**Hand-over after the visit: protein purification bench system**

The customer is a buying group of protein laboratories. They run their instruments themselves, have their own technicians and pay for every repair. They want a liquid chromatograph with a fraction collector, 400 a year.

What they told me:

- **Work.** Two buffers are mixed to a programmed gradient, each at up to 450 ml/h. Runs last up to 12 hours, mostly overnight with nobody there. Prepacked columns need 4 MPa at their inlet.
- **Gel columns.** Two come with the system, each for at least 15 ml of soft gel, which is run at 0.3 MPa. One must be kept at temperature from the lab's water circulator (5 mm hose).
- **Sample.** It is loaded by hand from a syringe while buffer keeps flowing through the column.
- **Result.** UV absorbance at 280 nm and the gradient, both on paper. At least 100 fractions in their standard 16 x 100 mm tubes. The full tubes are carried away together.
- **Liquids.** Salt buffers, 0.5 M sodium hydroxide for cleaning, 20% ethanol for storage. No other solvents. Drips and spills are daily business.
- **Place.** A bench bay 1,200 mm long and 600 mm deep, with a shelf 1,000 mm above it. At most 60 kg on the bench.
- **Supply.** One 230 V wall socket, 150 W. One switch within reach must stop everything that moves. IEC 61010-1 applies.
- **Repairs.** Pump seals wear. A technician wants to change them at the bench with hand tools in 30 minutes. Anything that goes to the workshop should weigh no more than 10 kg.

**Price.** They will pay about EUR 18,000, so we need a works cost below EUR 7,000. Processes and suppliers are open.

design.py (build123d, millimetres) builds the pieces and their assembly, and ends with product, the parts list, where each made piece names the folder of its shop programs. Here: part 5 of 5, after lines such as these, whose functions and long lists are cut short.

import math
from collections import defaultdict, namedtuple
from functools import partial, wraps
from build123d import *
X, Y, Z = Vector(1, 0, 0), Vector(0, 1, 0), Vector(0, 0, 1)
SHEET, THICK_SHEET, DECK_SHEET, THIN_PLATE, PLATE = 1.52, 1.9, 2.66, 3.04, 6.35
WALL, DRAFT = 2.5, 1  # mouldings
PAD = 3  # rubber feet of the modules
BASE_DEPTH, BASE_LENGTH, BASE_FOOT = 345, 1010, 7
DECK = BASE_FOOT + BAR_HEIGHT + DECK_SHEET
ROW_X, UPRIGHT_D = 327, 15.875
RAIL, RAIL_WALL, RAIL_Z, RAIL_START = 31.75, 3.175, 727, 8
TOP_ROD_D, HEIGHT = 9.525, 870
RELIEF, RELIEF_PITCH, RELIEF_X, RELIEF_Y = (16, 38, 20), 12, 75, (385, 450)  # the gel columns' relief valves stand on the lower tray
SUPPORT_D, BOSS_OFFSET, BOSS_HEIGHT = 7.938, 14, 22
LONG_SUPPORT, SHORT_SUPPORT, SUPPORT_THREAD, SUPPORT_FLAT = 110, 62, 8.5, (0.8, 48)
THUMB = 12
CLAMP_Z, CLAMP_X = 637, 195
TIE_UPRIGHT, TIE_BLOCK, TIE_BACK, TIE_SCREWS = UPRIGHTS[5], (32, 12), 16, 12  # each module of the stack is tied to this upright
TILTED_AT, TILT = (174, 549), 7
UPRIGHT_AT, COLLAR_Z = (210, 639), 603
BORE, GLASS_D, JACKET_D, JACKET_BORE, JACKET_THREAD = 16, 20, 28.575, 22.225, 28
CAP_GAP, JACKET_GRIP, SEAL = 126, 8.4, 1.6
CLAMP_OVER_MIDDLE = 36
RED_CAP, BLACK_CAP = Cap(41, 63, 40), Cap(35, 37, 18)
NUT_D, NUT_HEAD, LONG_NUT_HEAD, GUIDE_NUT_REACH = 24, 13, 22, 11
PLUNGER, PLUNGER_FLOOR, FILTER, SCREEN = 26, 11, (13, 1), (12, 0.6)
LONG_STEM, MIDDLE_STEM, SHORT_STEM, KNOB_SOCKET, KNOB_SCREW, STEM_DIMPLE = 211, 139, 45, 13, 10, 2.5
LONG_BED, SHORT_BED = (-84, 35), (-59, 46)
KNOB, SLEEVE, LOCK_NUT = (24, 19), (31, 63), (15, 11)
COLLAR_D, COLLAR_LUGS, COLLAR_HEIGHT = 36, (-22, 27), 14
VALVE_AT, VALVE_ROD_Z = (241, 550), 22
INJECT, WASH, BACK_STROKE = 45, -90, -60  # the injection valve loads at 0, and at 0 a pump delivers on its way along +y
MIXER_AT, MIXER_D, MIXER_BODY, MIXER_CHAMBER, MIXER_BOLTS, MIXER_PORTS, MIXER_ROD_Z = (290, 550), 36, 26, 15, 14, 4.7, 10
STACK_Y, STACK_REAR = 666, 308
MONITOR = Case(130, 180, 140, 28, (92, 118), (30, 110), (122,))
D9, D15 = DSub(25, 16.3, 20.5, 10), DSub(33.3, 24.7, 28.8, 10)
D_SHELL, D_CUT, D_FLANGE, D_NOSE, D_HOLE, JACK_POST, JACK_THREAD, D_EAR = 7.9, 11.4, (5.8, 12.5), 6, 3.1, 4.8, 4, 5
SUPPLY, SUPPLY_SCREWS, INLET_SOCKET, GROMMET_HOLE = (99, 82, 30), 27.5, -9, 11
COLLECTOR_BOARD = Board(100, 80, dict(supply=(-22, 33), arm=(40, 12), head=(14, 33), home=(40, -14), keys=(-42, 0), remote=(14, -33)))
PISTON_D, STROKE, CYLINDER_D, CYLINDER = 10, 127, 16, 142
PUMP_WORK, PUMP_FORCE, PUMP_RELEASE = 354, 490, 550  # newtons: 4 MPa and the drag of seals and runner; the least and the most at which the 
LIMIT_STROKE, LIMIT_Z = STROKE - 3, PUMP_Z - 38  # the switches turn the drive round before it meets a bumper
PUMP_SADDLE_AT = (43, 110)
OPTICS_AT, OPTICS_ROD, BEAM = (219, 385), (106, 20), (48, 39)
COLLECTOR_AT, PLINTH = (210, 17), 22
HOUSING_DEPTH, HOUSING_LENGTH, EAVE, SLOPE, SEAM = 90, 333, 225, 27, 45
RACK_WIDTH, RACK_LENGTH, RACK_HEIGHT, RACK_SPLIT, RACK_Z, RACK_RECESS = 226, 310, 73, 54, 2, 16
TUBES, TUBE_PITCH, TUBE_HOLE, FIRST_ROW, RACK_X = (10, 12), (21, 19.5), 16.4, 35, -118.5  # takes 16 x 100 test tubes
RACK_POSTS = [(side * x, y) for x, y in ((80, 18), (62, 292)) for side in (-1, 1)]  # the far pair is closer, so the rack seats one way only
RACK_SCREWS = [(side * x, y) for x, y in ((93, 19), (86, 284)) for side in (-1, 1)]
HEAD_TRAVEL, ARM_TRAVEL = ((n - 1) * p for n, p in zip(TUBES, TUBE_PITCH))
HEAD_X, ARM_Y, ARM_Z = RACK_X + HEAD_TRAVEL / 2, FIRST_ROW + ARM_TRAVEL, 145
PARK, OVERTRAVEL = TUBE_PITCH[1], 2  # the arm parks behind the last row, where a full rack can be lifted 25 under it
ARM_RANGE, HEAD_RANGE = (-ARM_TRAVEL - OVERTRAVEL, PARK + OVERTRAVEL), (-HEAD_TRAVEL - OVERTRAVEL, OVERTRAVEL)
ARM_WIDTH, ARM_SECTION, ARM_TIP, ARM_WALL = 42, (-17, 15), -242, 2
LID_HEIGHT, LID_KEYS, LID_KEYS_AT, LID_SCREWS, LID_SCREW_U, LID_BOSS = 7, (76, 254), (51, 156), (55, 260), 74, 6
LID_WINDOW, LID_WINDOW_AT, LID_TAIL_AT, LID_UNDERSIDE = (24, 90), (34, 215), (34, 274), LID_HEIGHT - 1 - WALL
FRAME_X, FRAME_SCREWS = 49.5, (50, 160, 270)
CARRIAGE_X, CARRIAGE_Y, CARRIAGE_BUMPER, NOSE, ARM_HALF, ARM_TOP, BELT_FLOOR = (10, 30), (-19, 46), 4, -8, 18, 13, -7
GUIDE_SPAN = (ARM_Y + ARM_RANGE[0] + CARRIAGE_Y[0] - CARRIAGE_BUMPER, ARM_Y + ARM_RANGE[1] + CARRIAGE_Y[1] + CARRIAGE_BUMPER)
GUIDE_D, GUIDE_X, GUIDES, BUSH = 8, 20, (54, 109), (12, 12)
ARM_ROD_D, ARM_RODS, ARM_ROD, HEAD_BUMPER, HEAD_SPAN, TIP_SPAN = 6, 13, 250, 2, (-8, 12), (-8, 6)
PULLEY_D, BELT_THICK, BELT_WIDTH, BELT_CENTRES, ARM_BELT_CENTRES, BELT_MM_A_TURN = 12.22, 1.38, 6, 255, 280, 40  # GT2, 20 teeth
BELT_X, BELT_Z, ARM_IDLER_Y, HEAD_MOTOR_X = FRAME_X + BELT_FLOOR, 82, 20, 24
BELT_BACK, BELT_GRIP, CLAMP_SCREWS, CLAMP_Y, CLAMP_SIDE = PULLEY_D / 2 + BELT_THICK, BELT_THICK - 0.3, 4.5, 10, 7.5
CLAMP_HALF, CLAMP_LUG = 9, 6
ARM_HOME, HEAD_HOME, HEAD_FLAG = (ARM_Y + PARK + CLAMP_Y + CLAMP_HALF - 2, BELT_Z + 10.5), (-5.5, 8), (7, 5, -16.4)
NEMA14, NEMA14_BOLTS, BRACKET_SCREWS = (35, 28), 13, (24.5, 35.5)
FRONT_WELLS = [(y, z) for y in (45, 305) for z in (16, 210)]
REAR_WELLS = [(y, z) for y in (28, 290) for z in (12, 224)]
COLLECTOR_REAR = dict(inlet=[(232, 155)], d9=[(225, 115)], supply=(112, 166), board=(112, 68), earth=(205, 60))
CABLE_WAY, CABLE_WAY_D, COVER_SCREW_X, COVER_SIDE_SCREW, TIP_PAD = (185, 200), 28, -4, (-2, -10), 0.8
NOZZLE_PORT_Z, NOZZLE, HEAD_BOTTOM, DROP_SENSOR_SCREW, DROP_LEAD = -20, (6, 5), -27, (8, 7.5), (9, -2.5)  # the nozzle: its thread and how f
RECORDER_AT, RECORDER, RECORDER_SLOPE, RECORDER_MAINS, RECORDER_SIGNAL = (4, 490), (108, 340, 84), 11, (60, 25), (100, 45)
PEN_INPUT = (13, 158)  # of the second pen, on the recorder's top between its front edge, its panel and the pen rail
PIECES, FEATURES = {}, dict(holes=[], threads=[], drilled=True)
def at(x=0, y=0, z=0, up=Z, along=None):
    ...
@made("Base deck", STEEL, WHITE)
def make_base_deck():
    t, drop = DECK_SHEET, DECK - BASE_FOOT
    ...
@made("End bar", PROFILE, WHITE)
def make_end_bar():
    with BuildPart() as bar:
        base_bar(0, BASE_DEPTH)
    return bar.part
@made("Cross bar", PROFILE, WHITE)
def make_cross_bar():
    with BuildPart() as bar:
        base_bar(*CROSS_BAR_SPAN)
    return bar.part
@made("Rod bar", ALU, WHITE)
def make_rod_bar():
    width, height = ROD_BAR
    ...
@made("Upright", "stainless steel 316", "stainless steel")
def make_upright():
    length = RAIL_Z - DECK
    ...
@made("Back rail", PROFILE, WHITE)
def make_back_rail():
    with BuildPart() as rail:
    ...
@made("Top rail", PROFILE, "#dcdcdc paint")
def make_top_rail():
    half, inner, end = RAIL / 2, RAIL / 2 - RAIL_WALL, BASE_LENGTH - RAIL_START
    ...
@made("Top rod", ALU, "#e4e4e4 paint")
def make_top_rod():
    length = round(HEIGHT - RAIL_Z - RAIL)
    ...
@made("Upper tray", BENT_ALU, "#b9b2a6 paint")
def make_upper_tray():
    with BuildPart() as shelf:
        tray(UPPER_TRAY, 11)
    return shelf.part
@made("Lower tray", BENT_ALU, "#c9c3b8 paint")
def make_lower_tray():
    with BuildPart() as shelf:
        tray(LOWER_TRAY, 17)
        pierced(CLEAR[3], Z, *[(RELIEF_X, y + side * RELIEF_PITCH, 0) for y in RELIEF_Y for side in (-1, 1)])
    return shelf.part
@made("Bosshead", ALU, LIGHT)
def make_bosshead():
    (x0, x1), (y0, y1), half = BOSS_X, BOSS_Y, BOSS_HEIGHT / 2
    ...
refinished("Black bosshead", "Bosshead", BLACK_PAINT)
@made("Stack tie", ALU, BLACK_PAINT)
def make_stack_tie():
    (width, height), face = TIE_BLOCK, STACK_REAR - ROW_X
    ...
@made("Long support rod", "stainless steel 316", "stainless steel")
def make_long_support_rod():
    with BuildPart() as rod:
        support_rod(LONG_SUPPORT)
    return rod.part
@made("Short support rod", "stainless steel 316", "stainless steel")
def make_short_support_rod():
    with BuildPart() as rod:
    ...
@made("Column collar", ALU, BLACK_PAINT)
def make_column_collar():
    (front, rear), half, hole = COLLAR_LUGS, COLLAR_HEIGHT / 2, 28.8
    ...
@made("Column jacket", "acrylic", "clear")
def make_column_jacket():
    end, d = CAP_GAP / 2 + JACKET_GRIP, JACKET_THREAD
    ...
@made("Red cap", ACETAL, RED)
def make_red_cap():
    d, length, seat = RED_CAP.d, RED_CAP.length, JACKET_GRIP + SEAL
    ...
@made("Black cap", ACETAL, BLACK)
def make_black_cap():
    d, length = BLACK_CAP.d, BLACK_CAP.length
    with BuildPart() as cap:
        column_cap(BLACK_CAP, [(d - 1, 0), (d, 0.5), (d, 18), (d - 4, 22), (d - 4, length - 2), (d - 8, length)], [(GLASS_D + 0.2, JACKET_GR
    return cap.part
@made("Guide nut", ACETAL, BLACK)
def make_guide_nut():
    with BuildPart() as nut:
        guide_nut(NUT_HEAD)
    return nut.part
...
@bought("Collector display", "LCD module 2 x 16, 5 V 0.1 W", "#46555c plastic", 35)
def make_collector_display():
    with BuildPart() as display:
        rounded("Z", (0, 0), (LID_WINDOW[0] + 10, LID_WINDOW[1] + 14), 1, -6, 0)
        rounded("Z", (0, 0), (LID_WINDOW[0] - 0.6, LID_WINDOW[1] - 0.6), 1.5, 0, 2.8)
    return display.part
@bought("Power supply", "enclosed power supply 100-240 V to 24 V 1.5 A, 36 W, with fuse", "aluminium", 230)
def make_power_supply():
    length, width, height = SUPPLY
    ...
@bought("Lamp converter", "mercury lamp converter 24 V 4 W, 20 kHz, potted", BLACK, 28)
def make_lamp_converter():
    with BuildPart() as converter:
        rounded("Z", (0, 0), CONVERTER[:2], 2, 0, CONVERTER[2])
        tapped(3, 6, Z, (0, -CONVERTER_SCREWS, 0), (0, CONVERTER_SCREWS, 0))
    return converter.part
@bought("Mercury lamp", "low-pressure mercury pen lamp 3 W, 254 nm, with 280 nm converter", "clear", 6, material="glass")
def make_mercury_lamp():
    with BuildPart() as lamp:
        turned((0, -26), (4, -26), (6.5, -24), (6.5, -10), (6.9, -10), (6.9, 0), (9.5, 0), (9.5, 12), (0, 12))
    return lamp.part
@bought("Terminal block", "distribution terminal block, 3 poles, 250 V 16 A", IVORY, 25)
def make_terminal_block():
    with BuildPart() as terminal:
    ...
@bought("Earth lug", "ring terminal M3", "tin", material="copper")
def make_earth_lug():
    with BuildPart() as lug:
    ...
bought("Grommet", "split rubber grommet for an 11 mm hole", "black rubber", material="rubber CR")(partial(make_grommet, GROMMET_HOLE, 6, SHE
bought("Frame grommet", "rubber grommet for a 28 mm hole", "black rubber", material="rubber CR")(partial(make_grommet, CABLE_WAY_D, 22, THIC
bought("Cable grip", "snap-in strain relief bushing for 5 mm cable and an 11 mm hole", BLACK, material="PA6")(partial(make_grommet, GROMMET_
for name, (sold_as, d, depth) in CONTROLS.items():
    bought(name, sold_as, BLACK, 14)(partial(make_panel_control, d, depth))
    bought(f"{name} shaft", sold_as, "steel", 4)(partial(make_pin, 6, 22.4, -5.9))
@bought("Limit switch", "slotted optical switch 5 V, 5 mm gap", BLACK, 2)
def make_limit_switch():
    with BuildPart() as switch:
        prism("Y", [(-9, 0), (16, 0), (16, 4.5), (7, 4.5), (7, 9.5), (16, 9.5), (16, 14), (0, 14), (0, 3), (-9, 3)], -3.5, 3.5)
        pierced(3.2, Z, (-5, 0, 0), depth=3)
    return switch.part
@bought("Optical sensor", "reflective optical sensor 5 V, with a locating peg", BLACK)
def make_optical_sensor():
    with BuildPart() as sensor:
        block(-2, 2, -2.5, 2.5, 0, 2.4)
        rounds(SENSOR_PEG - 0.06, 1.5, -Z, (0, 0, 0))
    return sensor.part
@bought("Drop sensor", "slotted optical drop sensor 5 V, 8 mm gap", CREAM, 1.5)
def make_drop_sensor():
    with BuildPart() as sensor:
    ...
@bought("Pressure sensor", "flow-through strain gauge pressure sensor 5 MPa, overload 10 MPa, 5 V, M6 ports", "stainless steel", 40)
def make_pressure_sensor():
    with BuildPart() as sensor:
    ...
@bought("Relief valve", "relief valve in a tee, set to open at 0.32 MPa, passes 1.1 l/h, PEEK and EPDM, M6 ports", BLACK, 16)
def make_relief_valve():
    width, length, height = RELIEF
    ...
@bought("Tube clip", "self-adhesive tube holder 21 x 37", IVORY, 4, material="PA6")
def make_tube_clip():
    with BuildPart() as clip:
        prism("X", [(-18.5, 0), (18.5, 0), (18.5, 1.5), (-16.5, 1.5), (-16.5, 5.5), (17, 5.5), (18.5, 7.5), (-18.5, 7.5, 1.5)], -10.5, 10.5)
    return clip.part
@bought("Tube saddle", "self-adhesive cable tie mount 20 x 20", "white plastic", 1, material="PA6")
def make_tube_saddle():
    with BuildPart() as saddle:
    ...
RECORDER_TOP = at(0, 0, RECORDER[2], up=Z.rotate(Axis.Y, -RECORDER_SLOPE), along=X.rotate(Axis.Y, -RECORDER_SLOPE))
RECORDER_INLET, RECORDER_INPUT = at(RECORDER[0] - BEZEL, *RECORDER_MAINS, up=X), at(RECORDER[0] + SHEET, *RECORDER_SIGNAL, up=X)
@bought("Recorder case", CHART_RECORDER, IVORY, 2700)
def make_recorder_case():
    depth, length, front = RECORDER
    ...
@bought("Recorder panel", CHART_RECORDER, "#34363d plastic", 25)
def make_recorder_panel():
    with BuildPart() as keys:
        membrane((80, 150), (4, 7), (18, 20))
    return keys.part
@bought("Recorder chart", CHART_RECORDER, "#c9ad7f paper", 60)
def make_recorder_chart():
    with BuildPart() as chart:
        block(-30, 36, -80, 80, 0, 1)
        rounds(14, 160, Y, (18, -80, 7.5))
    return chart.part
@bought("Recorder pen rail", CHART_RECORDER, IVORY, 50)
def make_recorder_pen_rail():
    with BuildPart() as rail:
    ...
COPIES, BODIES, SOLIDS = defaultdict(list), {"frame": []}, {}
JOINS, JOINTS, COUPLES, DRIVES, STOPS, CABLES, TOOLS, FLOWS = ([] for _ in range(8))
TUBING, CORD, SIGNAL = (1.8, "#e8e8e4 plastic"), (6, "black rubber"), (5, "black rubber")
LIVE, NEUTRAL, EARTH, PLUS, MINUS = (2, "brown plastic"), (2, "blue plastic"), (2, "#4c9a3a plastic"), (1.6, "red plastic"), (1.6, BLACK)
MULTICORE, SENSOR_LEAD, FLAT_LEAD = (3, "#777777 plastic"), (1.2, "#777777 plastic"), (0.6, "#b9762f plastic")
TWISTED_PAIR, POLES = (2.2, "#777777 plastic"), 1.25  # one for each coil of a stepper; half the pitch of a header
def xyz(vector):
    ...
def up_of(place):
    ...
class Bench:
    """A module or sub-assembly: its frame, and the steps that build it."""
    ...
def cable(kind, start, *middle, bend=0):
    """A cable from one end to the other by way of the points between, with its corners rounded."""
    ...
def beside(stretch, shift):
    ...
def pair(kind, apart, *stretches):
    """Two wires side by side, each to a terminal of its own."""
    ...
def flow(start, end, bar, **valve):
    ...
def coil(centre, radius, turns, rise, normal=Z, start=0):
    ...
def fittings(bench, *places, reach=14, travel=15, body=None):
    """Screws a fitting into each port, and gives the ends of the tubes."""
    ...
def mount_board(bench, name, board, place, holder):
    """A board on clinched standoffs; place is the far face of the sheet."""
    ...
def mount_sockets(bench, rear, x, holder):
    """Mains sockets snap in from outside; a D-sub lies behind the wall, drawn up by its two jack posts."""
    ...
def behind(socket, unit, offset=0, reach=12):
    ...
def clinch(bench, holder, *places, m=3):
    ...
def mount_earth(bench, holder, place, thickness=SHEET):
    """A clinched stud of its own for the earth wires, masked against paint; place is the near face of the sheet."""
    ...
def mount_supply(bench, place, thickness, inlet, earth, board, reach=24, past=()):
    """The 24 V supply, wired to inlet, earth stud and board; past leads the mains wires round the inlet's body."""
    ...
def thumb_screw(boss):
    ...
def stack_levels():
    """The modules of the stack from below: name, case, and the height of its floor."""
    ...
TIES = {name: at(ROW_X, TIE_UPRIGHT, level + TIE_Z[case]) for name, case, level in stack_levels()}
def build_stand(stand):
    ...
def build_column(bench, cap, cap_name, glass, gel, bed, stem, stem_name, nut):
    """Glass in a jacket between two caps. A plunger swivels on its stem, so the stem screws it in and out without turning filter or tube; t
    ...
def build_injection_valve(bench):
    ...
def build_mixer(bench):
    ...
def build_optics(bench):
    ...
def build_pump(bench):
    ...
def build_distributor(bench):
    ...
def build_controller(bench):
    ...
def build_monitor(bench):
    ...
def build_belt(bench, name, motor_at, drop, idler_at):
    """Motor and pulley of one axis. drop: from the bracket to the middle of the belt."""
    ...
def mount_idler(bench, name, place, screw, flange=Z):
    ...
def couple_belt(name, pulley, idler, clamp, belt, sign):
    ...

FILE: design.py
def build_collector(bench):
    layout, arm_at = COLLECTOR_REAR, at(0, ARM_Y, ARM_Z)
    pan = bench.first("Collector base")
    feet = bench.put("Foot", *[at(x, y, -PLINTH) for x in (-185, 45) for y in (40, 305)], way=-Z, join=(pan, "glue"))

    works = bench.aside("works")
    frame = works.first("Collector frame")
    clinch(works, frame, *[at(FRAME_BACK, y, z, up=X) for y, z in FRONT_WELLS + [(ARM_IDLER_Y, BELT_Z)]], *[at(FRAME_X, y, z, up=-X) for y, z in REAR_WELLS])
    clinch(works, frame, *[at(FRAME_FOOT_X, y, PLINTH_FLOOR + THICK_SHEET) for y in FRAME_SCREWS])
    clinch(works, frame, *[at(FRAME_X, ARM_MOTOR_Y, BELT_Z + z, up=-X) for z in BRACKET_SCREWS], m=4)
    works.put("Frame grommet", at(FRAME_BACK, *CABLE_WAY, up=X), join=(frame, "snap"))
    board = mount_board(works, "Collector board", COLLECTOR_BOARD, at(FRAME_X, *layout["board"], up=X), frame)
    earth = mount_earth(works, frame, at(FRAME_BACK, *layout["earth"], up=X, along=Z), THICK_SHEET)
    rear = bench.aside("rear")
    sockets = mount_sockets(rear, layout, HOUSING_DEPTH, rear.first("Rear shell"))
    mount_supply(works, at(FRAME_BACK, *layout["supply"], up=X), THICK_SHEET, sockets["inlet"][0], earth, board["supply"], 17, works.via((56, 202, layout["supply"][1])))
    idler_at = at(BELT_X, ARM_IDLER_Y, BELT_Z, up=-X)
    arm_pulley = build_belt(works, "arm", at(FRAME_BACK, ARM_MOTOR_Y, BELT_Z, up=X), FRAME_BACK - BELT_X, idler_at)
    arm_belt = works.put("Arm belt", at(BELT_X, ARM_IDLER_Y + ARM_BELT_CENTRES / 2, BELT_Z, up=X), way=-X)
    arm_idler = mount_idler(works, "arm", idler_at, "Cap screw M3x16")
    works.put("Optical sensor", arm_home := at(FRAME_X, *ARM_HOME, up=-X), join=(frame, "glue"))

    slide = works.aside("carriage", arm_at, "arm")
    carriage = slide.first("Carriage")
    slide.put("Bush", *[at(GUIDE_X, y - side * BUSH[1], z - ARM_Z, up=Y * side) for side, y in zip((-1, 1), CARRIAGE_Y) for z in GUIDES], join=(carriage, "press"))
    rods = slide.put("Guide rod", *[at(GUIDE_X, GUIDE_SPAN[0] - ARM_Y, z - ARM_Z, up=Y) for z in GUIDES], travel=340, body="frame")
    for side, y, limit in zip((-1, 1), GUIDE_SPAN, ARM_RANGE):
        bumper = slide.put("Carriage bumper", at(GUIDE_X, y - ARM_Y, GUIDES[1] - ARM_Z, up=-Y * side), way=Y * side, body="frame", join=(rods[1], "press"))
        STOPS.append({"joint": "arm", "at": limit, "between": [carriage, bumper]})
    works.take(slide, -X, 80)
    works.put("Cap screw M4x12", *[at(GUIDE_X, y + side * THICK_SHEET, z, up=Y * side) for side, y in zip((-1, 1), GUIDE_SPAN) for z in GUIDES])
    grip = at(BELT_X, ARM_Y + CLAMP_Y, BELT_Z + BELT_BACK - BELT_GRIP, along=-Y)
    arm_clamp = works.put("Belt clamp", grip, path=[-Z, -Y * 45, -X * 50], body="arm")
    works.put("Cap screw M3x12", *[grip * Pos(x, -CLAMP_SIDE, BELT_GRIP + CLAMP_LUG) for x in (-CLAMP_SCREWS, CLAMP_SCREWS)], travel=20, body="arm")
    bench.take(works, Z)
    bench.put("Pan screw M3x6", *[at(FRAME_FOOT_X, y, -PLINTH, up=-Z) for y in FRAME_SCREWS])
    shell_ = bench.put("Front shell", Location(), way=-X, travel=80)
    bench.put("Pan screw M3x6", *[at(FRAME_X - 2, y, z, up=-X) for y, z in FRONT_WELLS])

    arm, tip_at = bench.aside("arm", arm_at, "arm"), at(TIP_X)
    arm.first("Arm tip", tip_at)
    head_idler = mount_idler(arm, "head", tip_at, "Cap screw M3x20", flange=-Z)
    rods = arm.put("Arm rod", *[at(TIP_X - 3, y, up=X) for y in (-ARM_RODS, ARM_RODS)])
    arm.put("Set screw M3x8", *[at(TIP_X + 2, y, ARM_ROD_D / 2 + 8) for y in (-ARM_RODS, ARM_RODS)])
    outer_bumper = arm.put("Head bumper", at(TIP_X + TIP_SPAN[1], ARM_RODS, up=X), travel=260, join=(rods[1], "press"))
    head = arm.aside("head", at(HEAD_X), "head")
    dropper = head.first("Drop head")
    nozzle = head.put("Nozzle", at(z=HEAD_BOTTOM), way=-Z)
    head.put("Drop sensor", drops := at(z=HEAD_BOTTOM), way=-Z)
    head.put("Pan screw M3x8", at(*DROP_SENSOR_SCREW, HEAD_BOTTOM - 2, up=-Z))
    inlet = fittings(head, at(0, 12, NOZZLE_PORT_Z, up=Y), reach=24)[0]
    arm.take(head, X, 70)
    inner_bumper = arm.put("Head bumper", at(NOSE - HEAD_BUMPER, ARM_RODS, up=X), join=(rods[1], "press"))
    finish = bench.aside("arm", arm_at, "arm")
    finish.steps = bench.steps
    finish.put("Optical sensor", head_home := at(*HEAD_HOME, -ARM_TOP, up=-Z), travel=20, join=(carriage, "glue"))
    bench.take(arm, -X)
    finish.put("Set screw M3x8", *[at(NOSE + 4, y, ARM_ROD_D / 2 + 8) for y in (-ARM_RODS, ARM_RODS)])
    # The belt goes in through the shell's slot and down over the idler; then the motor is lowered into its loop
    head_belt = finish.put("Belt", at(TIP_X + BELT_CENTRES / 2), path=[Z * (ARM_TOP - 1.2), -X * 45, Z * 30])
    head_pulley = build_belt(finish, "head", at(HEAD_MOTOR_X, 0, ARM_TOP), ARM_TOP, tip_at)
    grip = at(HEAD_X + HEAD_MIDDLE_X, BELT_BACK - BELT_GRIP, up=Y, along=-X)
    head_clamp = finish.put("Belt clamp", grip, path=[-Y * 1.5, Z * 30], body="head")
    finish.put("Sunk screw M3x16", *[grip * Pos(x, -CLAMP_SIDE, ARM_HALF - BELT_BACK + BELT_GRIP) for x in (-CLAMP_SCREWS, CLAMP_SCREWS)], body="head")
    finish.put("Arm cover", Location())
    finish.put("Tapping screw", at(COVER_SCREW_X, 0, -ARM_TOP, up=-Z), travel=30)
    finish.put("Pan screw M3x8", at(TIP_X + COVER_SIDE_SCREW[0], ARM_WIDTH / 2 - 0.08, COVER_SIDE_SCREW[1], up=Y))

    top = bench.aside("lid", LID_FRAME)
    lid = top.first("Lid")
    top.put("Collector display", display := at(*LID_WINDOW_AT, LID_UNDERSIDE), way=-Z, join=(lid, "glue"))
    top.put("Collector keypad", at(*LID_KEYS_AT, LID_HEIGHT - 1), join=(lid, "glue"))
    bench.take(top, up_of(LID_FRAME))
    bench.put("Lid screw", *[LID_FRAME * at(LID_SCREW_U, y, -LID_BOSS - THICK_SHEET, up=-Z) for y in LID_SCREWS], travel=20)
    bench.take(rear, X)
    bench.put("Pan screw M3x6", *[at(FRAME_BACK + 2, y, z, up=X) for y, z in REAR_WELLS])
    bench.put("Tube clip", at(16, (SEAM - 16) * math.tan(math.radians(DRAFT)), 98, up=-Y.rotate(Axis.Z, -DRAFT), along=X.rotate(Axis.Z, -DRAFT)), join=(shell_, "glue"))
    posts = bench.put("Rack post", *[at(RACK_X + x, y, PLINTH_FLOOR) for x, y in RACK_POSTS])
    bench.put("Pan screw M3x8", *[at(RACK_X + x, y, -PLINTH, up=-Z) for x, y in RACK_POSTS])
    rack = bench.aside("rack", at(RACK_X, 0, RACK_Z))
    rack_tray = rack.first("Rack tray")
    rack.put("Rack top", Location())
    rack.put("Tapping screw", *[at(x, y, RACK_SPLIT - 2, up=-Z) for x, y in RACK_SCREWS], travel=75)
    JOINS.extend([rack_tray, post, "rests"] for post in posts)
    bench.take(rack, path=[Z * 10, -X * 260])

    bench.joint("arm", "slide", (GUIDE_X, ARM_Y, GUIDES[1]), Y, range=list(ARM_RANGE))
    bench.joint("head", "slide", (HEAD_X, ARM_Y, ARM_Z), X, on="arm", range=list(HEAD_RANGE))
    STOPS.extend({"joint": "head", "at": limit, "between": [dropper, bumper]} for limit, bumper in zip(HEAD_RANGE, (outer_bumper, inner_bumper)))
    couple_belt("arm", arm_pulley, arm_idler, arm_clamp, arm_belt, -1)
    couple_belt("head", head_pulley, head_idler, head_clamp, head_belt, -1)
    TOOLS.append({"on": nozzle, "at": xyz(head.point(0, 0, HEAD_BOTTOM - NOZZLE[1])), "payload_kg": 0.05})

    slot = bench.via((30, *CABLE_WAY), (72, *CABLE_WAY), (72, CABLE_WAY[0], 112))
    pair(TWISTED_PAIR, Z * 5, bench.end(at(72, ARM_MOTOR_Y - NEMA14[0] / 2, BELT_Z, up=-Y)), board["arm"])
    cable(MULTICORE, behind(sockets["d9"][0], D9, reach=12), board["remote"])
    pair(FLAT_LEAD, Z * 2.5, slide.end(at(HEAD_MOTOR_X, -NEMA14[0] / 2, 34, up=-Y), reach=12), slide.via((HEAD_MOTOR_X, -30, 51)), bench.via((20, 80, 196)), slot, board["head"])
    cable(SENSOR_LEAD, bench.end(arm_home, (0, -2.5, 1.2), -Y, 12), bench.via((47, ARM_HOME[0], 198), (36, 230, CABLE_WAY[1])), slot, board["home"])
    for start in (top.end(display, (0, 0, -6), -Z, 12), top.end(at(*LID_TAIL_AT, LID_HEIGHT - 1), way=-Z, reach=30)):
        cable(FLAT_LEAD, start, slot, board["keys"])
    root = slide.via((-4, -ARM_RODS, -14), (6, -ARM_RODS, -14), (6, -24, -14), (7, -24, 25)) + slide.end(at(HEAD_MOTOR_X - 6, -NEMA14[0] / 2, 34, up=-Y), reach=5)[::-1]
    cable(FLAT_LEAD, slide.end(head_home, (2, 0, 1), X, 9.5), root[1:][::-1])
    # The drop sensor's cable stands on edge in a loop under the arm cover, which rolls along as the head travels
    (x, y), level, wall, bight = DROP_LEAD, ARM_TOP - 3.5, 0.8 - ARM_HALF, HEAD_X - HEAD_TRAVEL / 2 - 4
    loop = slide.via((bight, y, level), (bight, wall, level), (NOSE - 1.5, wall, level), (NOSE - 1.5, wall, -14.3))
    cable(FLAT_LEAD, head.end(drops, (7, y, -2.5), X, x - 7), head.via((x, y, level), (HEAD_SPAN[0], y, level)), loop, root[::-1], bend=7)
    return feet, sockets, inlet

def build_system():
    system = Bench("system")
    deck, bosses = build_stand(system)
    rod_y = {name: spot(place, 0, -BOSS_OFFSET, 0).Y for name, place in bosses.items()}

    def stand_on(bench, feet, supports, way=-X):
        system.take(bench, path=[Z * 2, way * 400])
        JOINS.extend([foot, supports[k * len(supports) // len(feet)], "rests"] for k, foot in enumerate(feet))
        if bench.name in TIES:
            system.put("Cap screw M3x40", *[TIES[bench.name] * at(TIE_BACK, side * TIE_SCREWS, up=X) for side in (-1, 1)])

    def hang(name, bench, flat=0):
        system.take(bench, -X, 130)
        system.put(thumb_screw(name), bosses[name] * at(2, flat - BOSS_OFFSET - SUPPORT_D / 2 - THUMB, up=-Y), travel=20)

    stack = {name: Bench(name, at(STACK_REAR - case.depth, STACK_Y, level)) for name, case, level in stack_levels()}
    level = stack["monitor"].point(0, 0, MONITOR.height).Z
    feet, below, mains = build_distributor(stack["distributor"])
    stand_on(stack["distributor"], feet, [deck])
    pumps = []
    for name in ("pump B", "pump A"):
        feet, hoods, *ends = build_pump(stack[name])
        if not pumps:
            stack[name].put("Tube saddle", at(PUMP_SADDLE_AT[0], 0, PUMP_SADDLE_AT[1], up=-Y), join=(hoods[0], "glue"))
        stand_on(stack[name], feet, below)
        below = hoods
        pumps.append(ends)
    feet, hoods, controller = build_controller(stack["controller"])
    stand_on(stack["controller"], feet, below)
    feet, monitor, *monitor_ends, multicore = build_monitor(stack["monitor"])
    stand_on(stack["monitor"], feet, hoods)

    bench = Bench("collector", at(*COLLECTOR_AT, DECK + PAD + PLINTH))
    feet, collector, drop_head = build_collector(bench)
    stand_on(bench, feet, [deck])
    recorder = at(*RECORDER_AT, DECK)
    parts = [("Recorder case", Location()), ("Recorder panel", RECORDER_TOP * Pos(60, 90)), ("Recorder chart", RECORDER_TOP * Pos(58, 250)), ("Recorder pen rail", RECORDER_TOP * Pos(19, 250))]
    system.step(parts := [system.place(name, recorder * place) for name, place in parts], path=[Z * 2, -X * 150])
    JOINS.append([parts[0], deck, "rests"])

    bench = Bench("optical unit", at(OPTICS_AT[0], rod_y["optics"] - OPTICS_ROD[0], OPTICS_AT[1]))
    cell, *optics_ends, optics = build_optics(bench)
    hang("optics", bench, SUPPORT_FLAT[0])
    bench = Bench("mixer", at(MIXER_AT[0], rod_y["mixer"], MIXER_AT[1]))
    mixer, stirrer = build_mixer(bench)
    hang("mixer", bench, SUPPORT_FLAT[0])
    bench = Bench("injection valve", at(VALVE_AT[0], rod_y["valve"], VALVE_AT[1]))
    valve, valve_lead = build_injection_valve(bench)
    hang("valve", bench)

    bench = Bench("upright column", at(UPRIGHT_AT[0], rod_y["upright"], UPRIGHT_AT[1]))
    bench.first("Column jacket")
    bench.put("Column collar", collar := at(z=COLLAR_Z - UPRIGHT_AT[1]), way=-Z)
    bench.put("Thumb screw", collar * at(-JACKET_D / 2 - THUMB, up=-X))
    bench.put("Long support rod", collar * at(COLLAR_LUGS[1], up=X))
    spare, stem = build_column(bench, BLACK_CAP, "Black cap", "Short column glass", "Short gel bed", SHORT_BED, MIDDLE_STEM, "Middle stem", "Long guide nut")
    sleeve = CAP_GAP / 2 + BLACK_CAP.length + LONG_NUT_HEAD
    bench.put("Adjusting sleeve", at(z=sleeve), travel=90, body=stem)
    bench.put("Lock nut", at(z=sleeve + SLEEVE[1]), body=stem)
    hang("upright", bench)
    clamp = at(TILTED_AT[0], rod_y["tilted"], TILTED_AT[1])
    bench = Bench("tilted column", clamp * Rot(0, -TILT, 0) * Pos(0, 0, -CLAMP_OVER_MIDDLE))
    jacket = bench.first("Column jacket")
    bench.put("Column clamp", bench.frame.inverse() * clamp, way=Z, join=(jacket, "clamp"))
    column, stem = build_column(bench, RED_CAP, "Red cap", "Long column glass", "Long gel bed", LONG_BED, LONG_STEM, "Long stem", "Red guide nut")
    bench.put("Stem knob", knob := at(z=LONG_BED[1] + PLUNGER_FLOOR + LONG_STEM - KNOB_SOCKET), body=stem)
    bench.put("Set screw M3x8", knob * at(0, STEM_DIMPLE + 8, KNOB_SCREW, up=Y), body=stem, travel=20)
    hang("tilted", bench)
    bench = Bench("spare clamp", at(CLAMP_X, rod_y["clamp"], CLAMP_Z))
    bench.first("Retort clamp")
    hang("clamp", bench)

    def plug(name, socket, offset=0, reach=28):
        system.put(name, place := socket[1] * Pos(offset, 0), join=(socket[0], "press"))  # its sprung contacts hold it
        if unit := {"D plug 9": D9, "D plug 15": D15}.get(name):
            system.put("Pan screw M3x8", *[place * Pos(x, 0, JACK_POST + D_EAR) for x in d_screws(unit)], travel=35)
        return system.end(place, (0, 0, PLUG_END), reach=reach)

    via, inlet = system.via, lambda sockets: plug("Mains plug", sockets["inlet"][0], INLET_SOCKET)
    outlets = [plug("Outlet plug", socket) for socket in mains["outlet"]]
    recorder_end = lambda name, socket: plug(name, (parts[0], recorder * socket))
    system.put("Wall plug", wall := at(372, 850, WALL_PLUG[0] / 2, up=Y), way=Z)
    cable(CORD, plug("Mains plug", mains["feed"][0], INLET_SOCKET), via((375, 990, 22)), system.end(wall, (0, 0, WALL_PLUG[1]), reach=45), bend=25)
    for outlet, sockets in zip(outlets[2:], (pumps[0][0], pumps[1][0], controller, monitor)):
        end = inlet(sockets)
        cable(CORD, outlet, via(outlet[1][1] + Vector(12, 0, 35), end[1][1] + Vector(12, 18, -35)), end, bend=25)
    cable(CORD, outlets[0], via((372, 600, 45), (372, 330, 60)), inlet(collector), bend=25)
    cable(CORD, outlets[1], via((385, 640, 115), (280, 585, 115), (210, 555, 60)), recorder_end("Mains plug", RECORDER_INLET), bend=25)
    for socket, pump in zip(controller["d15"], pumps):
        start, end = plug("D plug 15", socket), plug("D plug 15", pump[0]["d15"][0])
        cable(SIGNAL, start, via((start[1][1] + end[1][1]) / 2 + Vector(25, 20, 0)), end, bend=25)
    nine = lambda k: plug("D plug 9", controller["d9"][k])
    cable(SIGNAL, nine(0), via((385, 620, 470), (375, 330, 190)), plug("D plug 9", collector["d9"][0]), bend=25)
    cable(SIGNAL, nine(1), via((390, 700, 400), (372, 600, 140), (270, 595, 135), (210, 590, 80)), recorder_end("D plug 9", RECORDER_INPUT), bend=25)
    cable(SIGNAL, nine(2), via((385, 785, 660)), plug("D plug 9", monitor["d9"][0]), bend=25)
    cable(SIGNAL, valve_lead, via((300, 560, 690), (372, 560, 700), (385, 330, 705), (420, 300, 712), (436, 300, 640), (415, 300, 585), (380, 320, 560), (392, 800, 560)), nine(3), bend=60)
    cable((3, CORD[1]), stirrer, via((320, 600, 520), (395, 640, 495), (405, 730, 495)), nine(10), bend=20)
    way = multicore + via((368, 745, 780), (350, 735, 850)) + coil((252, 750, level + 6), 62, 2.5, 13, start=60) + via((330, 700, 872), (380, 690, 820), (400, 610, 420), (350, 566, 385)) + optics[::-1]
    for kind, start, end in zip((SIGNAL, EARTH), monitor_ends, optics_ends):  # the earth core and the screen run inside the multicore's sheath, from stud to stud
        cable(kind, start, way, end, bend=60)
    gradient = nine(9)
    for kind, side in ((PLUS, -1), (MINUS, 1)):  # the second pen draws the share of buffer B
        way = via((2, 590, 150), (-12, 510, 110), (-12, 474, 66), (150, 478, 60), (280, 560, 130), (372, 590, 150), (400, 720, 380))
        cable((3, kind[1]), system.end(recorder * RECORDER_TOP * Pos(*PEN_INPUT), (3.5 * side, 0, 0), Z, 22), beside(way, (X + Z) * 2.5 * side), beside(gradient, Z * 1.6 * side), bend=50)

    for k, (_, suction, delivery) in enumerate(pumps):
        system.put("Inlet filter", filter_at := at(60 + 30 * k, 420, DECK + 6, up=Y), way=Z)
        z = suction[0][1].Z
        cable(TUBING, suction, via((85, 862, z), (80, 810, 185 + 80 * k), (60 + 30 * k, 470, 200)), system.end(filter_at, reach=45), bend=40)
        cable(TUBING, delivery, via((117, 760, z - 2), (118, 640, z), (112, 635, 300 + 100 * k), (200, 625, 480), (262, 630, 615)), mixer[k + 1], bend=30)
    cable(TUBING, mixer[0], via((285, 590, 600), (270, 540, 520)), valve[6], bend=15)
    loop = [p for k, radius in enumerate((18, 16, 14)) for p in coil((220, 382 - 4 * k, 352), radius, 2, -2, Y)[:-1]]  # the sample loop
    cable(TUBING, valve[1], via((238, 470, 470), (241, 388, 385)), loop, via((236, 368, 352), (226, 364, 330), (202, 364, 335), (200, 366, 380), (225, 450, 440)), valve[5], bend=18)
    reliefs = []
    for y, along, down in zip(RELIEF_Y, (X, -X), (405, 430)):  # each gel column's inlet tube runs through a relief valve of its own; the waste lines have a bore of 1
        system.put("Relief valve", place := at(ROW_X + RELIEF_X, y, RAIL_Z, along=along))
        system.put("Pan screw M3x6", *[place * at(0, side * RELIEF_PITCH, -SHEET, up=-Z) for side in (-1, 1)], travel=15)
        reliefs.append(fittings(system, *[place * Pos(0, k * RELIEF_PITCH, RELIEF[2]) for k in (-1, 0, 1)], reach=30))
        cable(TUBING, reliefs[-1][2], via((298, down, 800), (292, down, 200), (down - 215, 430, DECK + 1))[::-1], bend=25)
    cable(TUBING, valve[0], via((275, 500, 510), (265, 410, 640), (285, 390, 790)), reliefs[0][1], bend=18)
    cable(TUBING, reliefs[0][0], via((285, 370, 805), (190, 355, 812)), column[0], bend=25)
    cable(TUBING, column[1], via((215, 400, 335), (190, 510, 410), (205, 560, 480), (245, 600, 495)), cell[0], bend=20)
    # The loop pays out 400 mm as the head goes to the far corner of the rack
    cable(TUBING, cell[1], via((230, 540, 475), (160, 500, 400), (95, 458, 335)), coil((46, 450, 272), 32, 2, -3, Y), via((100, 425, 200), (170, 370, 185)), drop_head, bend=34)
    for port, x in ((3, 150), (4, 170)):  # waste lines; the user's bottles for buffer and waste are left out
        cable(TUBING, valve[port], via((x + 35, 530, 490), (x, 470, 200), (x, 440, DECK + 1))[::-1], bend=25)
    cable(TUBING, spare[0], via((255, 470, 840), (300, 464, 795)), reliefs[1][0], bend=25)
    cable(TUBING, reliefs[1][1], via((290, 452, 785), (262, 470, 660), (240, 470, 500)), spare[1], bend=25)
    flow(mixer[1], mixer[0], 40)
    flow(valve[6], valve[0], 40, open={"injection valve": 0}, shut={"injection valve": INJECT})
    flow(valve[2], valve[1], 3, open={"injection valve": 0}, shut={"injection valve": INJECT})
    flow(*cell, 3)
    return system.steps

def copies(name):
    solid = SOLIDS[name] = PIECES[name][0]()
    return [place * solid for place in COPIES[name]]


def facts(name):
    """Source, material, finish and threads of a piece; standard parts have their threads from their standard."""
    return {**PIECES[name][1], **({"threads": SOLIDS[name].threads} if SOLIDS[name].threads else {})}


if __name__ == "__main__":
    order = build_system()
    assembly = Compound(children=[
        *copies("Base deck"),  # Base deck
        *copies("End bar"),  # End bar
        *copies("Cross bar"),  # Cross bar
        *copies("Rod bar"),  # Rod bar
        *copies("Upright"),  # Upright
        *copies("Back rail"),  # Back rail
        *copies("Top rail"),  # Top rail
        *copies("Top rod"),  # Top rod
        *copies("Upper tray"),  # Upper tray
        *copies("Lower tray"),  # Lower tray
        *copies("Bosshead"),  # Bosshead
        *copies("Black bosshead"),  # Black bosshead
        *copies("Stack tie"),  # Stack tie
        *copies("Long support rod"),  # Long support rod
        *copies("Short support rod"),  # Short support rod
        *copies("Column collar"),  # Column collar
        *copies("Column jacket"),  # Column jacket
        *copies("Red cap"),  # Red cap
        *copies("Black cap"),  # Black cap
        *copies("Guide nut"),  # Guide nut
        *copies("Red guide nut"),  # Red guide nut
        *copies("Long guide nut"),  # Long guide nut
        *copies("Plunger"),  # Plunger
        *copies("Stem knob"),  # Stem knob
        *copies("Adjusting sleeve"),  # Adjusting sleeve
        *copies("Lock nut"),  # Lock nut
        *copies("Valve body"),  # Valve body
        *copies("Injection port plate"),  # Injection port plate
        *copies("Pump port plate"),  # Pump port plate
        *copies("Injection channel plate"),  # Injection channel plate
        *copies("Pump channel plate"),  # Pump channel plate
        *copies("Valve axle"),  # Valve axle
        *copies("Code plate"),  # Code plate
        *copies("Valve motor plate"),  # Valve motor plate
        *copies("Valve cap"),  # Valve cap
        *copies("Mixer body"),  # Mixer body
        *copies("Mixer floor"),  # Mixer floor
        *copies("Mixer chamber"),  # Mixer chamber
        *copies("Distributor chassis"),  # Distributor chassis
        *copies("Distributor cover"),  # Distributor cover
        *copies("Distributor panel"),  # Distributor panel
        *copies("Controller chassis"),  # Controller chassis
        *copies("Controller cover"),  # Controller cover
        *copies("Controller panel"),  # Controller panel
        *copies("Monitor chassis"),  # Monitor chassis
        *copies("Monitor cover"),  # Monitor cover
        *copies("Monitor panel"),  # Monitor panel
        *copies("Range knob"),  # Range knob
        *copies("Baseline knob"),  # Baseline knob
        *copies("Optics chassis"),  # Optics chassis
        *copies("Optics cover"),  # Optics cover
        *copies("Optics panel"),  # Optics panel
        *copies("Lamp shield"),  # Lamp shield
        *copies("Lamp block"),  # Lamp block
        *copies("Flow cell"),  # Flow cell
        *copies("Cell gasket"),  # Cell gasket
        *copies("Neck gasket"),  # Neck gasket
        *copies("Detector block"),  # Detector block
        *copies("Filter slide"),  # Filter slide
        *copies("Pump plate"),  # Pump plate
        *copies("Pump chassis"),  # Pump chassis
        *copies("Drive cover"),  # Drive cover
        *copies("Pump cover"),  # Pump cover
        *copies("Rod cover"),  # Rod cover
        *copies("Tubing cover"),  # Tubing cover
        *copies("Safety cover"),  # Safety cover
        *copies("Head end"),  # Head end
        *copies("Abutment"),  # Abutment
        *copies("Rod end"),  # Rod end
        *copies("Cylinder gasket"),  # Cylinder gasket
        *copies("Tie rod"),  # Tie rod
        *copies("Piston head"),  # Piston head
        *copies("Piston rod"),  # Piston rod
        *copies("Driving arm"),  # Driving arm
        *copies("Nut block"),  # Nut block
        *copies("Bearing block"),  # Bearing block
        *copies("Fixed bearing block"),  # Fixed bearing block
        *copies("Bearing cover"),  # Bearing cover
        *copies("Motor block"),  # Motor block
        *copies("Collector base"),  # Collector base
        *copies("Collector frame"),  # Collector frame
        *copies("Front shell"),  # Front shell
        *copies("Rear shell"),  # Rear shell
        *copies("Lid"),  # Lid
        *copies("Rack top"),  # Rack top
        *copies("Rack tray"),  # Rack tray
        *copies("Rack post"),  # Rack post
        *copies("Carriage"),  # Carriage
        *copies("Arm tip"),  # Arm tip
        *copies("Drop head"),  # Drop head
        *copies("Belt clamp"),  # Belt clamp
        *copies("Motor bracket"),  # Motor bracket
        *copies("Arm cover"),  # Arm cover
        *copies("Pump board"),  # Pump board
        *copies("Collector board"),  # Collector board
        *copies("Controller board"),  # Controller board
        *copies("Monitor board"),  # Monitor board
        *copies("Preamplifier board"),  # Preamplifier board
        *copies("Valve board"),  # Valve board
        *copies("Rivet nut"),  # Rivet nut
        *copies("Cap screw M3x8"),  # Cap screw M3x8
        *copies("Cap screw M3x12"),  # Cap screw M3x12
        *copies("Cap screw M3x16"),  # Cap screw M3x16
        *copies("Cap screw M3x20"),  # Cap screw M3x20
        *copies("Cap screw M3x25"),  # Cap screw M3x25
        *copies("Cap screw M3x30"),  # Cap screw M3x30
        *copies("Cap screw M3x40"),  # Cap screw M3x40
        *copies("Cap screw M4x8"),  # Cap screw M4x8
        *copies("Cap screw M4x12"),  # Cap screw M4x12
        *copies("Cap screw M4x16"),  # Cap screw M4x16
        *copies("Cap screw M4x25"),  # Cap screw M4x25
        *copies("Cap screw M4x50"),  # Cap screw M4x50
        *copies("Pan screw M3x6"),  # Pan screw M3x6
        *copies("Pan screw M3x8"),  # Pan screw M3x8
        *copies("Pan screw M3x10"),  # Pan screw M3x10
        *copies("Sunk screw M3x6"),  # Sunk screw M3x6
        *copies("Sunk screw M3x8"),  # Sunk screw M3x8
        *copies("Sunk screw M3x12"),  # Sunk screw M3x12
        *copies("Sunk screw M3x16"),  # Sunk screw M3x16
        *copies("Sunk screw M4x25"),  # Sunk screw M4x25
        *copies("Sunk screw M8x40"),  # Sunk screw M8x40
        *copies("Set screw M3x3"),  # Set screw M3x3
        *copies("Set screw M3x4"),  # Set screw M3x4
        *copies("Set screw M3x8"),  # Set screw M3x8
        *copies("Set screw M4x6"),  # Set screw M4x6
        *copies("Set screw M5x6"),  # Set screw M5x6
        *copies("Lock screw"),  # Lock screw
        *copies("Tapping screw"),  # Tapping screw
        *copies("Lid screw"),  # Lid screw
        *copies("Washer"),  # Washer
        *copies("Tooth washer"),  # Tooth washer
        *copies("Clinch nut M3"),  # Clinch nut M3
        *copies("Clinch nut M4"),  # Clinch nut M4
        *copies("Earth stud"),  # Earth stud
        *copies("Nut M3"),  # Nut M3
        *copies("Switch nut"),  # Switch nut
        *copies("Stud"),  # Stud
        *copies("Drive pin"),  # Drive pin
        *copies("Locating pin"),  # Locating pin
        *copies("Swivel pin"),  # Swivel pin
        *copies("Dowel"),  # Dowel
        *copies("Rail pin"),  # Rail pin
        *copies("Standoff"),  # Standoff
        *copies("Base foot"),  # Base foot
        *copies("Foot"),  # Foot
        *copies("Bearing outer ring"),  # Bearing outer ring
        *copies("Bearing inner ring"),  # Bearing inner ring
        *copies("Pair outer rings"),  # Pair outer rings
        *copies("Pair inner rings"),  # Pair inner rings
        *copies("Piston seal"),  # Piston seal
        *copies("Plunger seal"),  # Plunger seal
        *copies("Glass seal"),  # Glass seal
        *copies("Axle seal"),  # Axle seal
        *copies("Jacket seal"),  # Jacket seal
        *copies("Mixer seal"),  # Mixer seal
        *copies("Window spring ring"),  # Window spring ring
        *copies("Thrust shaft washer"),  # Thrust shaft washer
        *copies("Thrust housing washer"),  # Thrust housing washer
        *copies("Arm rod"),  # Arm rod
        *copies("Bush"),  # Bush
        *copies("Pump bumper"),  # Pump bumper
        *copies("Carriage bumper"),  # Carriage bumper
        *copies("Head bumper"),  # Head bumper
        *copies("Pump cylinder"),  # Pump cylinder
        *copies("Wiper"),  # Wiper
        *copies("Long column glass"),  # Long column glass
        *copies("Short column glass"),  # Short column glass
        *copies("Filter plate"),  # Filter plate
        *copies("Support screen"),  # Support screen
        *copies("Long stem"),  # Long stem
        *copies("Middle stem"),  # Middle stem
        *copies("Short stem"),  # Short stem
        *copies("Long gel bed"),  # Long gel bed
        *copies("Short gel bed"),  # Short gel bed
        *copies("Inlet filter"),  # Inlet filter
        *copies("Quartz window"),  # Quartz window
        *copies("Interference filter"),  # Interference filter
        *copies("Photodiode"),  # Photodiode
        *copies("Stirrer drive"),  # Stirrer drive
        *copies("Nozzle"),  # Nozzle
        *copies("Stir bar"),  # Stir bar
        *copies("Disc springs"),  # Disc springs
        *copies("Guide rod"),  # Guide rod
        *copies("Tube fitting"),  # Tube fitting
        *copies("Fill port"),  # Fill port
        *copies("Rinse elbow"),  # Rinse elbow
        *copies("Hose nipple"),  # Hose nipple
        *copies("Thumb screw"),  # Thumb screw
        *copies("Bright thumb screw"),  # Bright thumb screw
        *copies("Cover knob"),  # Cover knob
        *copies("Rail plug"),  # Rail plug
        *copies("Retort clamp"),  # Retort clamp
        *copies("Column clamp"),  # Column clamp
        *copies("Valve motor"),  # Valve motor
        *copies("Valve motor shaft"),  # Valve motor shaft
        *copies("Pump motor"),  # Pump motor
        *copies("Pump rotor"),  # Pump rotor
        *copies("Gearbox output"),  # Gearbox output
        *copies("Ball screw"),  # Ball screw
        *copies("Shaft nut"),  # Shaft nut
        *copies("Guide rail"),  # Guide rail
        *copies("Runner"),  # Runner
        *copies("Coupling"),  # Coupling
        *copies("Ball nut"),  # Ball nut
        *copies("Stepper stator"),  # Stepper stator
        *copies("Stepper rotor"),  # Stepper rotor
        *copies("Pulley"),  # Pulley
        *copies("Idler wheel"),  # Idler wheel
        *copies("Idler hub"),  # Idler hub
        *copies("Belt"),  # Belt
        *copies("Arm belt"),  # Arm belt
        *copies("Mains inlet"),  # Mains inlet
        *copies("Distributor inlet"),  # Distributor inlet
        *copies("Mains outlet"),  # Mains outlet
        *copies("Mains plug"),  # Mains plug
        *copies("Outlet plug"),  # Outlet plug
        *copies("Wall plug"),  # Wall plug
        *copies("D socket 9"),  # D socket 9
        *copies("D plug 9"),  # D plug 9
        *copies("D socket 15"),  # D socket 15
        *copies("D plug 15"),  # D plug 15
        *copies("Jack post"),  # Jack post
        *copies("Main switch"),  # Main switch
        *copies("Display"),  # Display
        *copies("Printer"),  # Printer
        *copies("Controller keypad"),  # Controller keypad
        *copies("Pump keypad"),  # Pump keypad
        *copies("Collector keypad"),  # Collector keypad
        *copies("Collector display"),  # Collector display
        *copies("Power supply"),  # Power supply
        *copies("Lamp converter"),  # Lamp converter
        *copies("Mercury lamp"),  # Mercury lamp
        *copies("Terminal block"),  # Terminal block
        *copies("Earth lug"),  # Earth lug
        *copies("Grommet"),  # Grommet
        *copies("Frame grommet"),  # Frame grommet
        *copies("Cable grip"),  # Cable grip
        *copies("Range switch"),  # Range switch
        *copies("Range switch shaft"),  # Range switch shaft
        *copies("Baseline pot"),  # Baseline pot
        *copies("Baseline pot shaft"),  # Baseline pot shaft
        *copies("Limit switch"),  # Limit switch
        *copies("Optical sensor"),  # Optical sensor
        *copies("Drop sensor"),  # Drop sensor
        *copies("Pressure sensor"),  # Pressure sensor
        *copies("Relief valve"),  # Relief valve
        *copies("Tube clip"),  # Tube clip
        *copies("Tube saddle"),  # Tube saddle
        *copies("Recorder case"),  # Recorder case
        *copies("Recorder panel"),  # Recorder panel
        *copies("Recorder chart"),  # Recorder chart
        *copies("Recorder pen rail"),  # Recorder pen rail
    ])
    product = {
        "name": "FPLC liquid chromatograph with X-Y fraction collector",
        "yearly": 400,
        "pieces": {name: facts(name) for name in PIECES},

        "bodies": BODIES,
        "joins": JOINS,
        "joints": JOINTS,
        "stops": STOPS,
        "couples": COUPLES,
        "drives": DRIVES,
        "tools": TOOLS,
        # Mains 230 V, 1 A: inlet with a fuse of T 6.3 A (each module has its own of T 2 A), two-pole main switch (it cuts every drive), terminal block, six outlets, one cord to each module.
        # 24 V, 1.5 A: one enclosed supply each in pump A, pump B, controller, UV control unit and collector. 5 V, 0.3 A: a regulator on each board.
        # Pump board: stepper (1 A, run at 0.5) on an A4988 module by two twisted pairs; valve motor (0.3 A, 0.9 stalled) on a DRV8871 by two wires; limit switches, two valve sensors,
        #   pressure bridge and keypad (run button) on inputs by leads of their own; remote socket by a 15-pole cable to the controller, which grounds the address pin of pump A and leaves that of pump B open.
        # Collector board: arm stepper (0.8 A) and head stepper (0.8 A) on two A4988 modules, the latter by two flat cables in a loop, which also carry head home and drop sensor;
        #   arm home sensor, keypad and display by leads of their own; remote socket by a 9-pole cable to the controller.
        # Controller board: it terminates and biases the RS-485 line; keypad, display and printer; 24 V and commands to six valve sockets, of which one runs at a time; the mixer (50 mA) on a transistor by a seventh;
        #   the UV signal (2 V) from the monitor; to the recorder the UV trace (10 mV) and the fraction marks by a 9-pole cable, and the share of buffer B (1 V) by two leads.
        # Valve board: injection valve motor on a DRV8871, three sensors on a ladder to one wire of the lead. Monitor board: range switch, baseline pot, and the optical unit by a screened cable of six cores and an earth core.
        # Preamplifier board; one mounting pad ties its ground to the earthed case. It passes 24 V (0.17 A) on to the lamp converter
        #   behind the shield, which feeds the lamp (200 V, 800 to strike) by two short wires for 5 kV.
        # No axis has a brake or a fan.
        "cables": CABLES,
        "order": order,
        "show": [
            {"move": {"pump A valve": BACK_STROKE, "range": 60, "baseline": 120}, "seconds": 0.4},
            {"move": {"arm": -ARM_TRAVEL, "head": -HEAD_TRAVEL, "pump A": -LIMIT_STROKE / 2, "pump B": STROKE / 4 - 10}, "seconds": 2},
            {"move": {"injection valve": INJECT, "pump A valve": 0}, "seconds": 0.5},
            *[{"move": {"head": -HEAD_TRAVEL + k * TUBE_PITCH[0], "pump A": -LIMIT_STROKE / 2 + 10 * k, "pump B": STROKE / 4 - 10 + 10 * k}, "seconds": 0.35} for k in (1, 2, 3)],
            {"move": {"head": 0, "pump A": STROKE / 4, "pump B": LIMIT_STROKE / 2}, "seconds": 1.1},
            {"move": {"arm": -ARM_TRAVEL + TUBE_PITCH[1], "pump B valve": BACK_STROKE, "injection valve": WASH}, "seconds": 0.6},
            {"move": {"arm": PARK, "pump A": LIMIT_STROKE / 2, "pump B": -STROKE / 4}, "seconds": 1.2},
        ],
        "spec": {
            "grams": 56000,
            "size": [None, BASE_LENGTH, HEIGHT],
            "flows": FLOWS,
            "volts": 230,
            "watts": 150,
            "work": [{"drive": name, "by": "motor", "out": name, "travel": STROKE, "newtons": PUMP_WORK, "rated": PUMP_FORCE} for name in ("pump A", "pump B")],
            "loads": [{"in": f"Pump cylinder-{k + 1}", "bar": 65} for k in range(4)],  # where the safety coupling lets go; they work at 40
        },
        "carries": [{"on": ["Rack tray-1"], "newtons": 25}],
    }
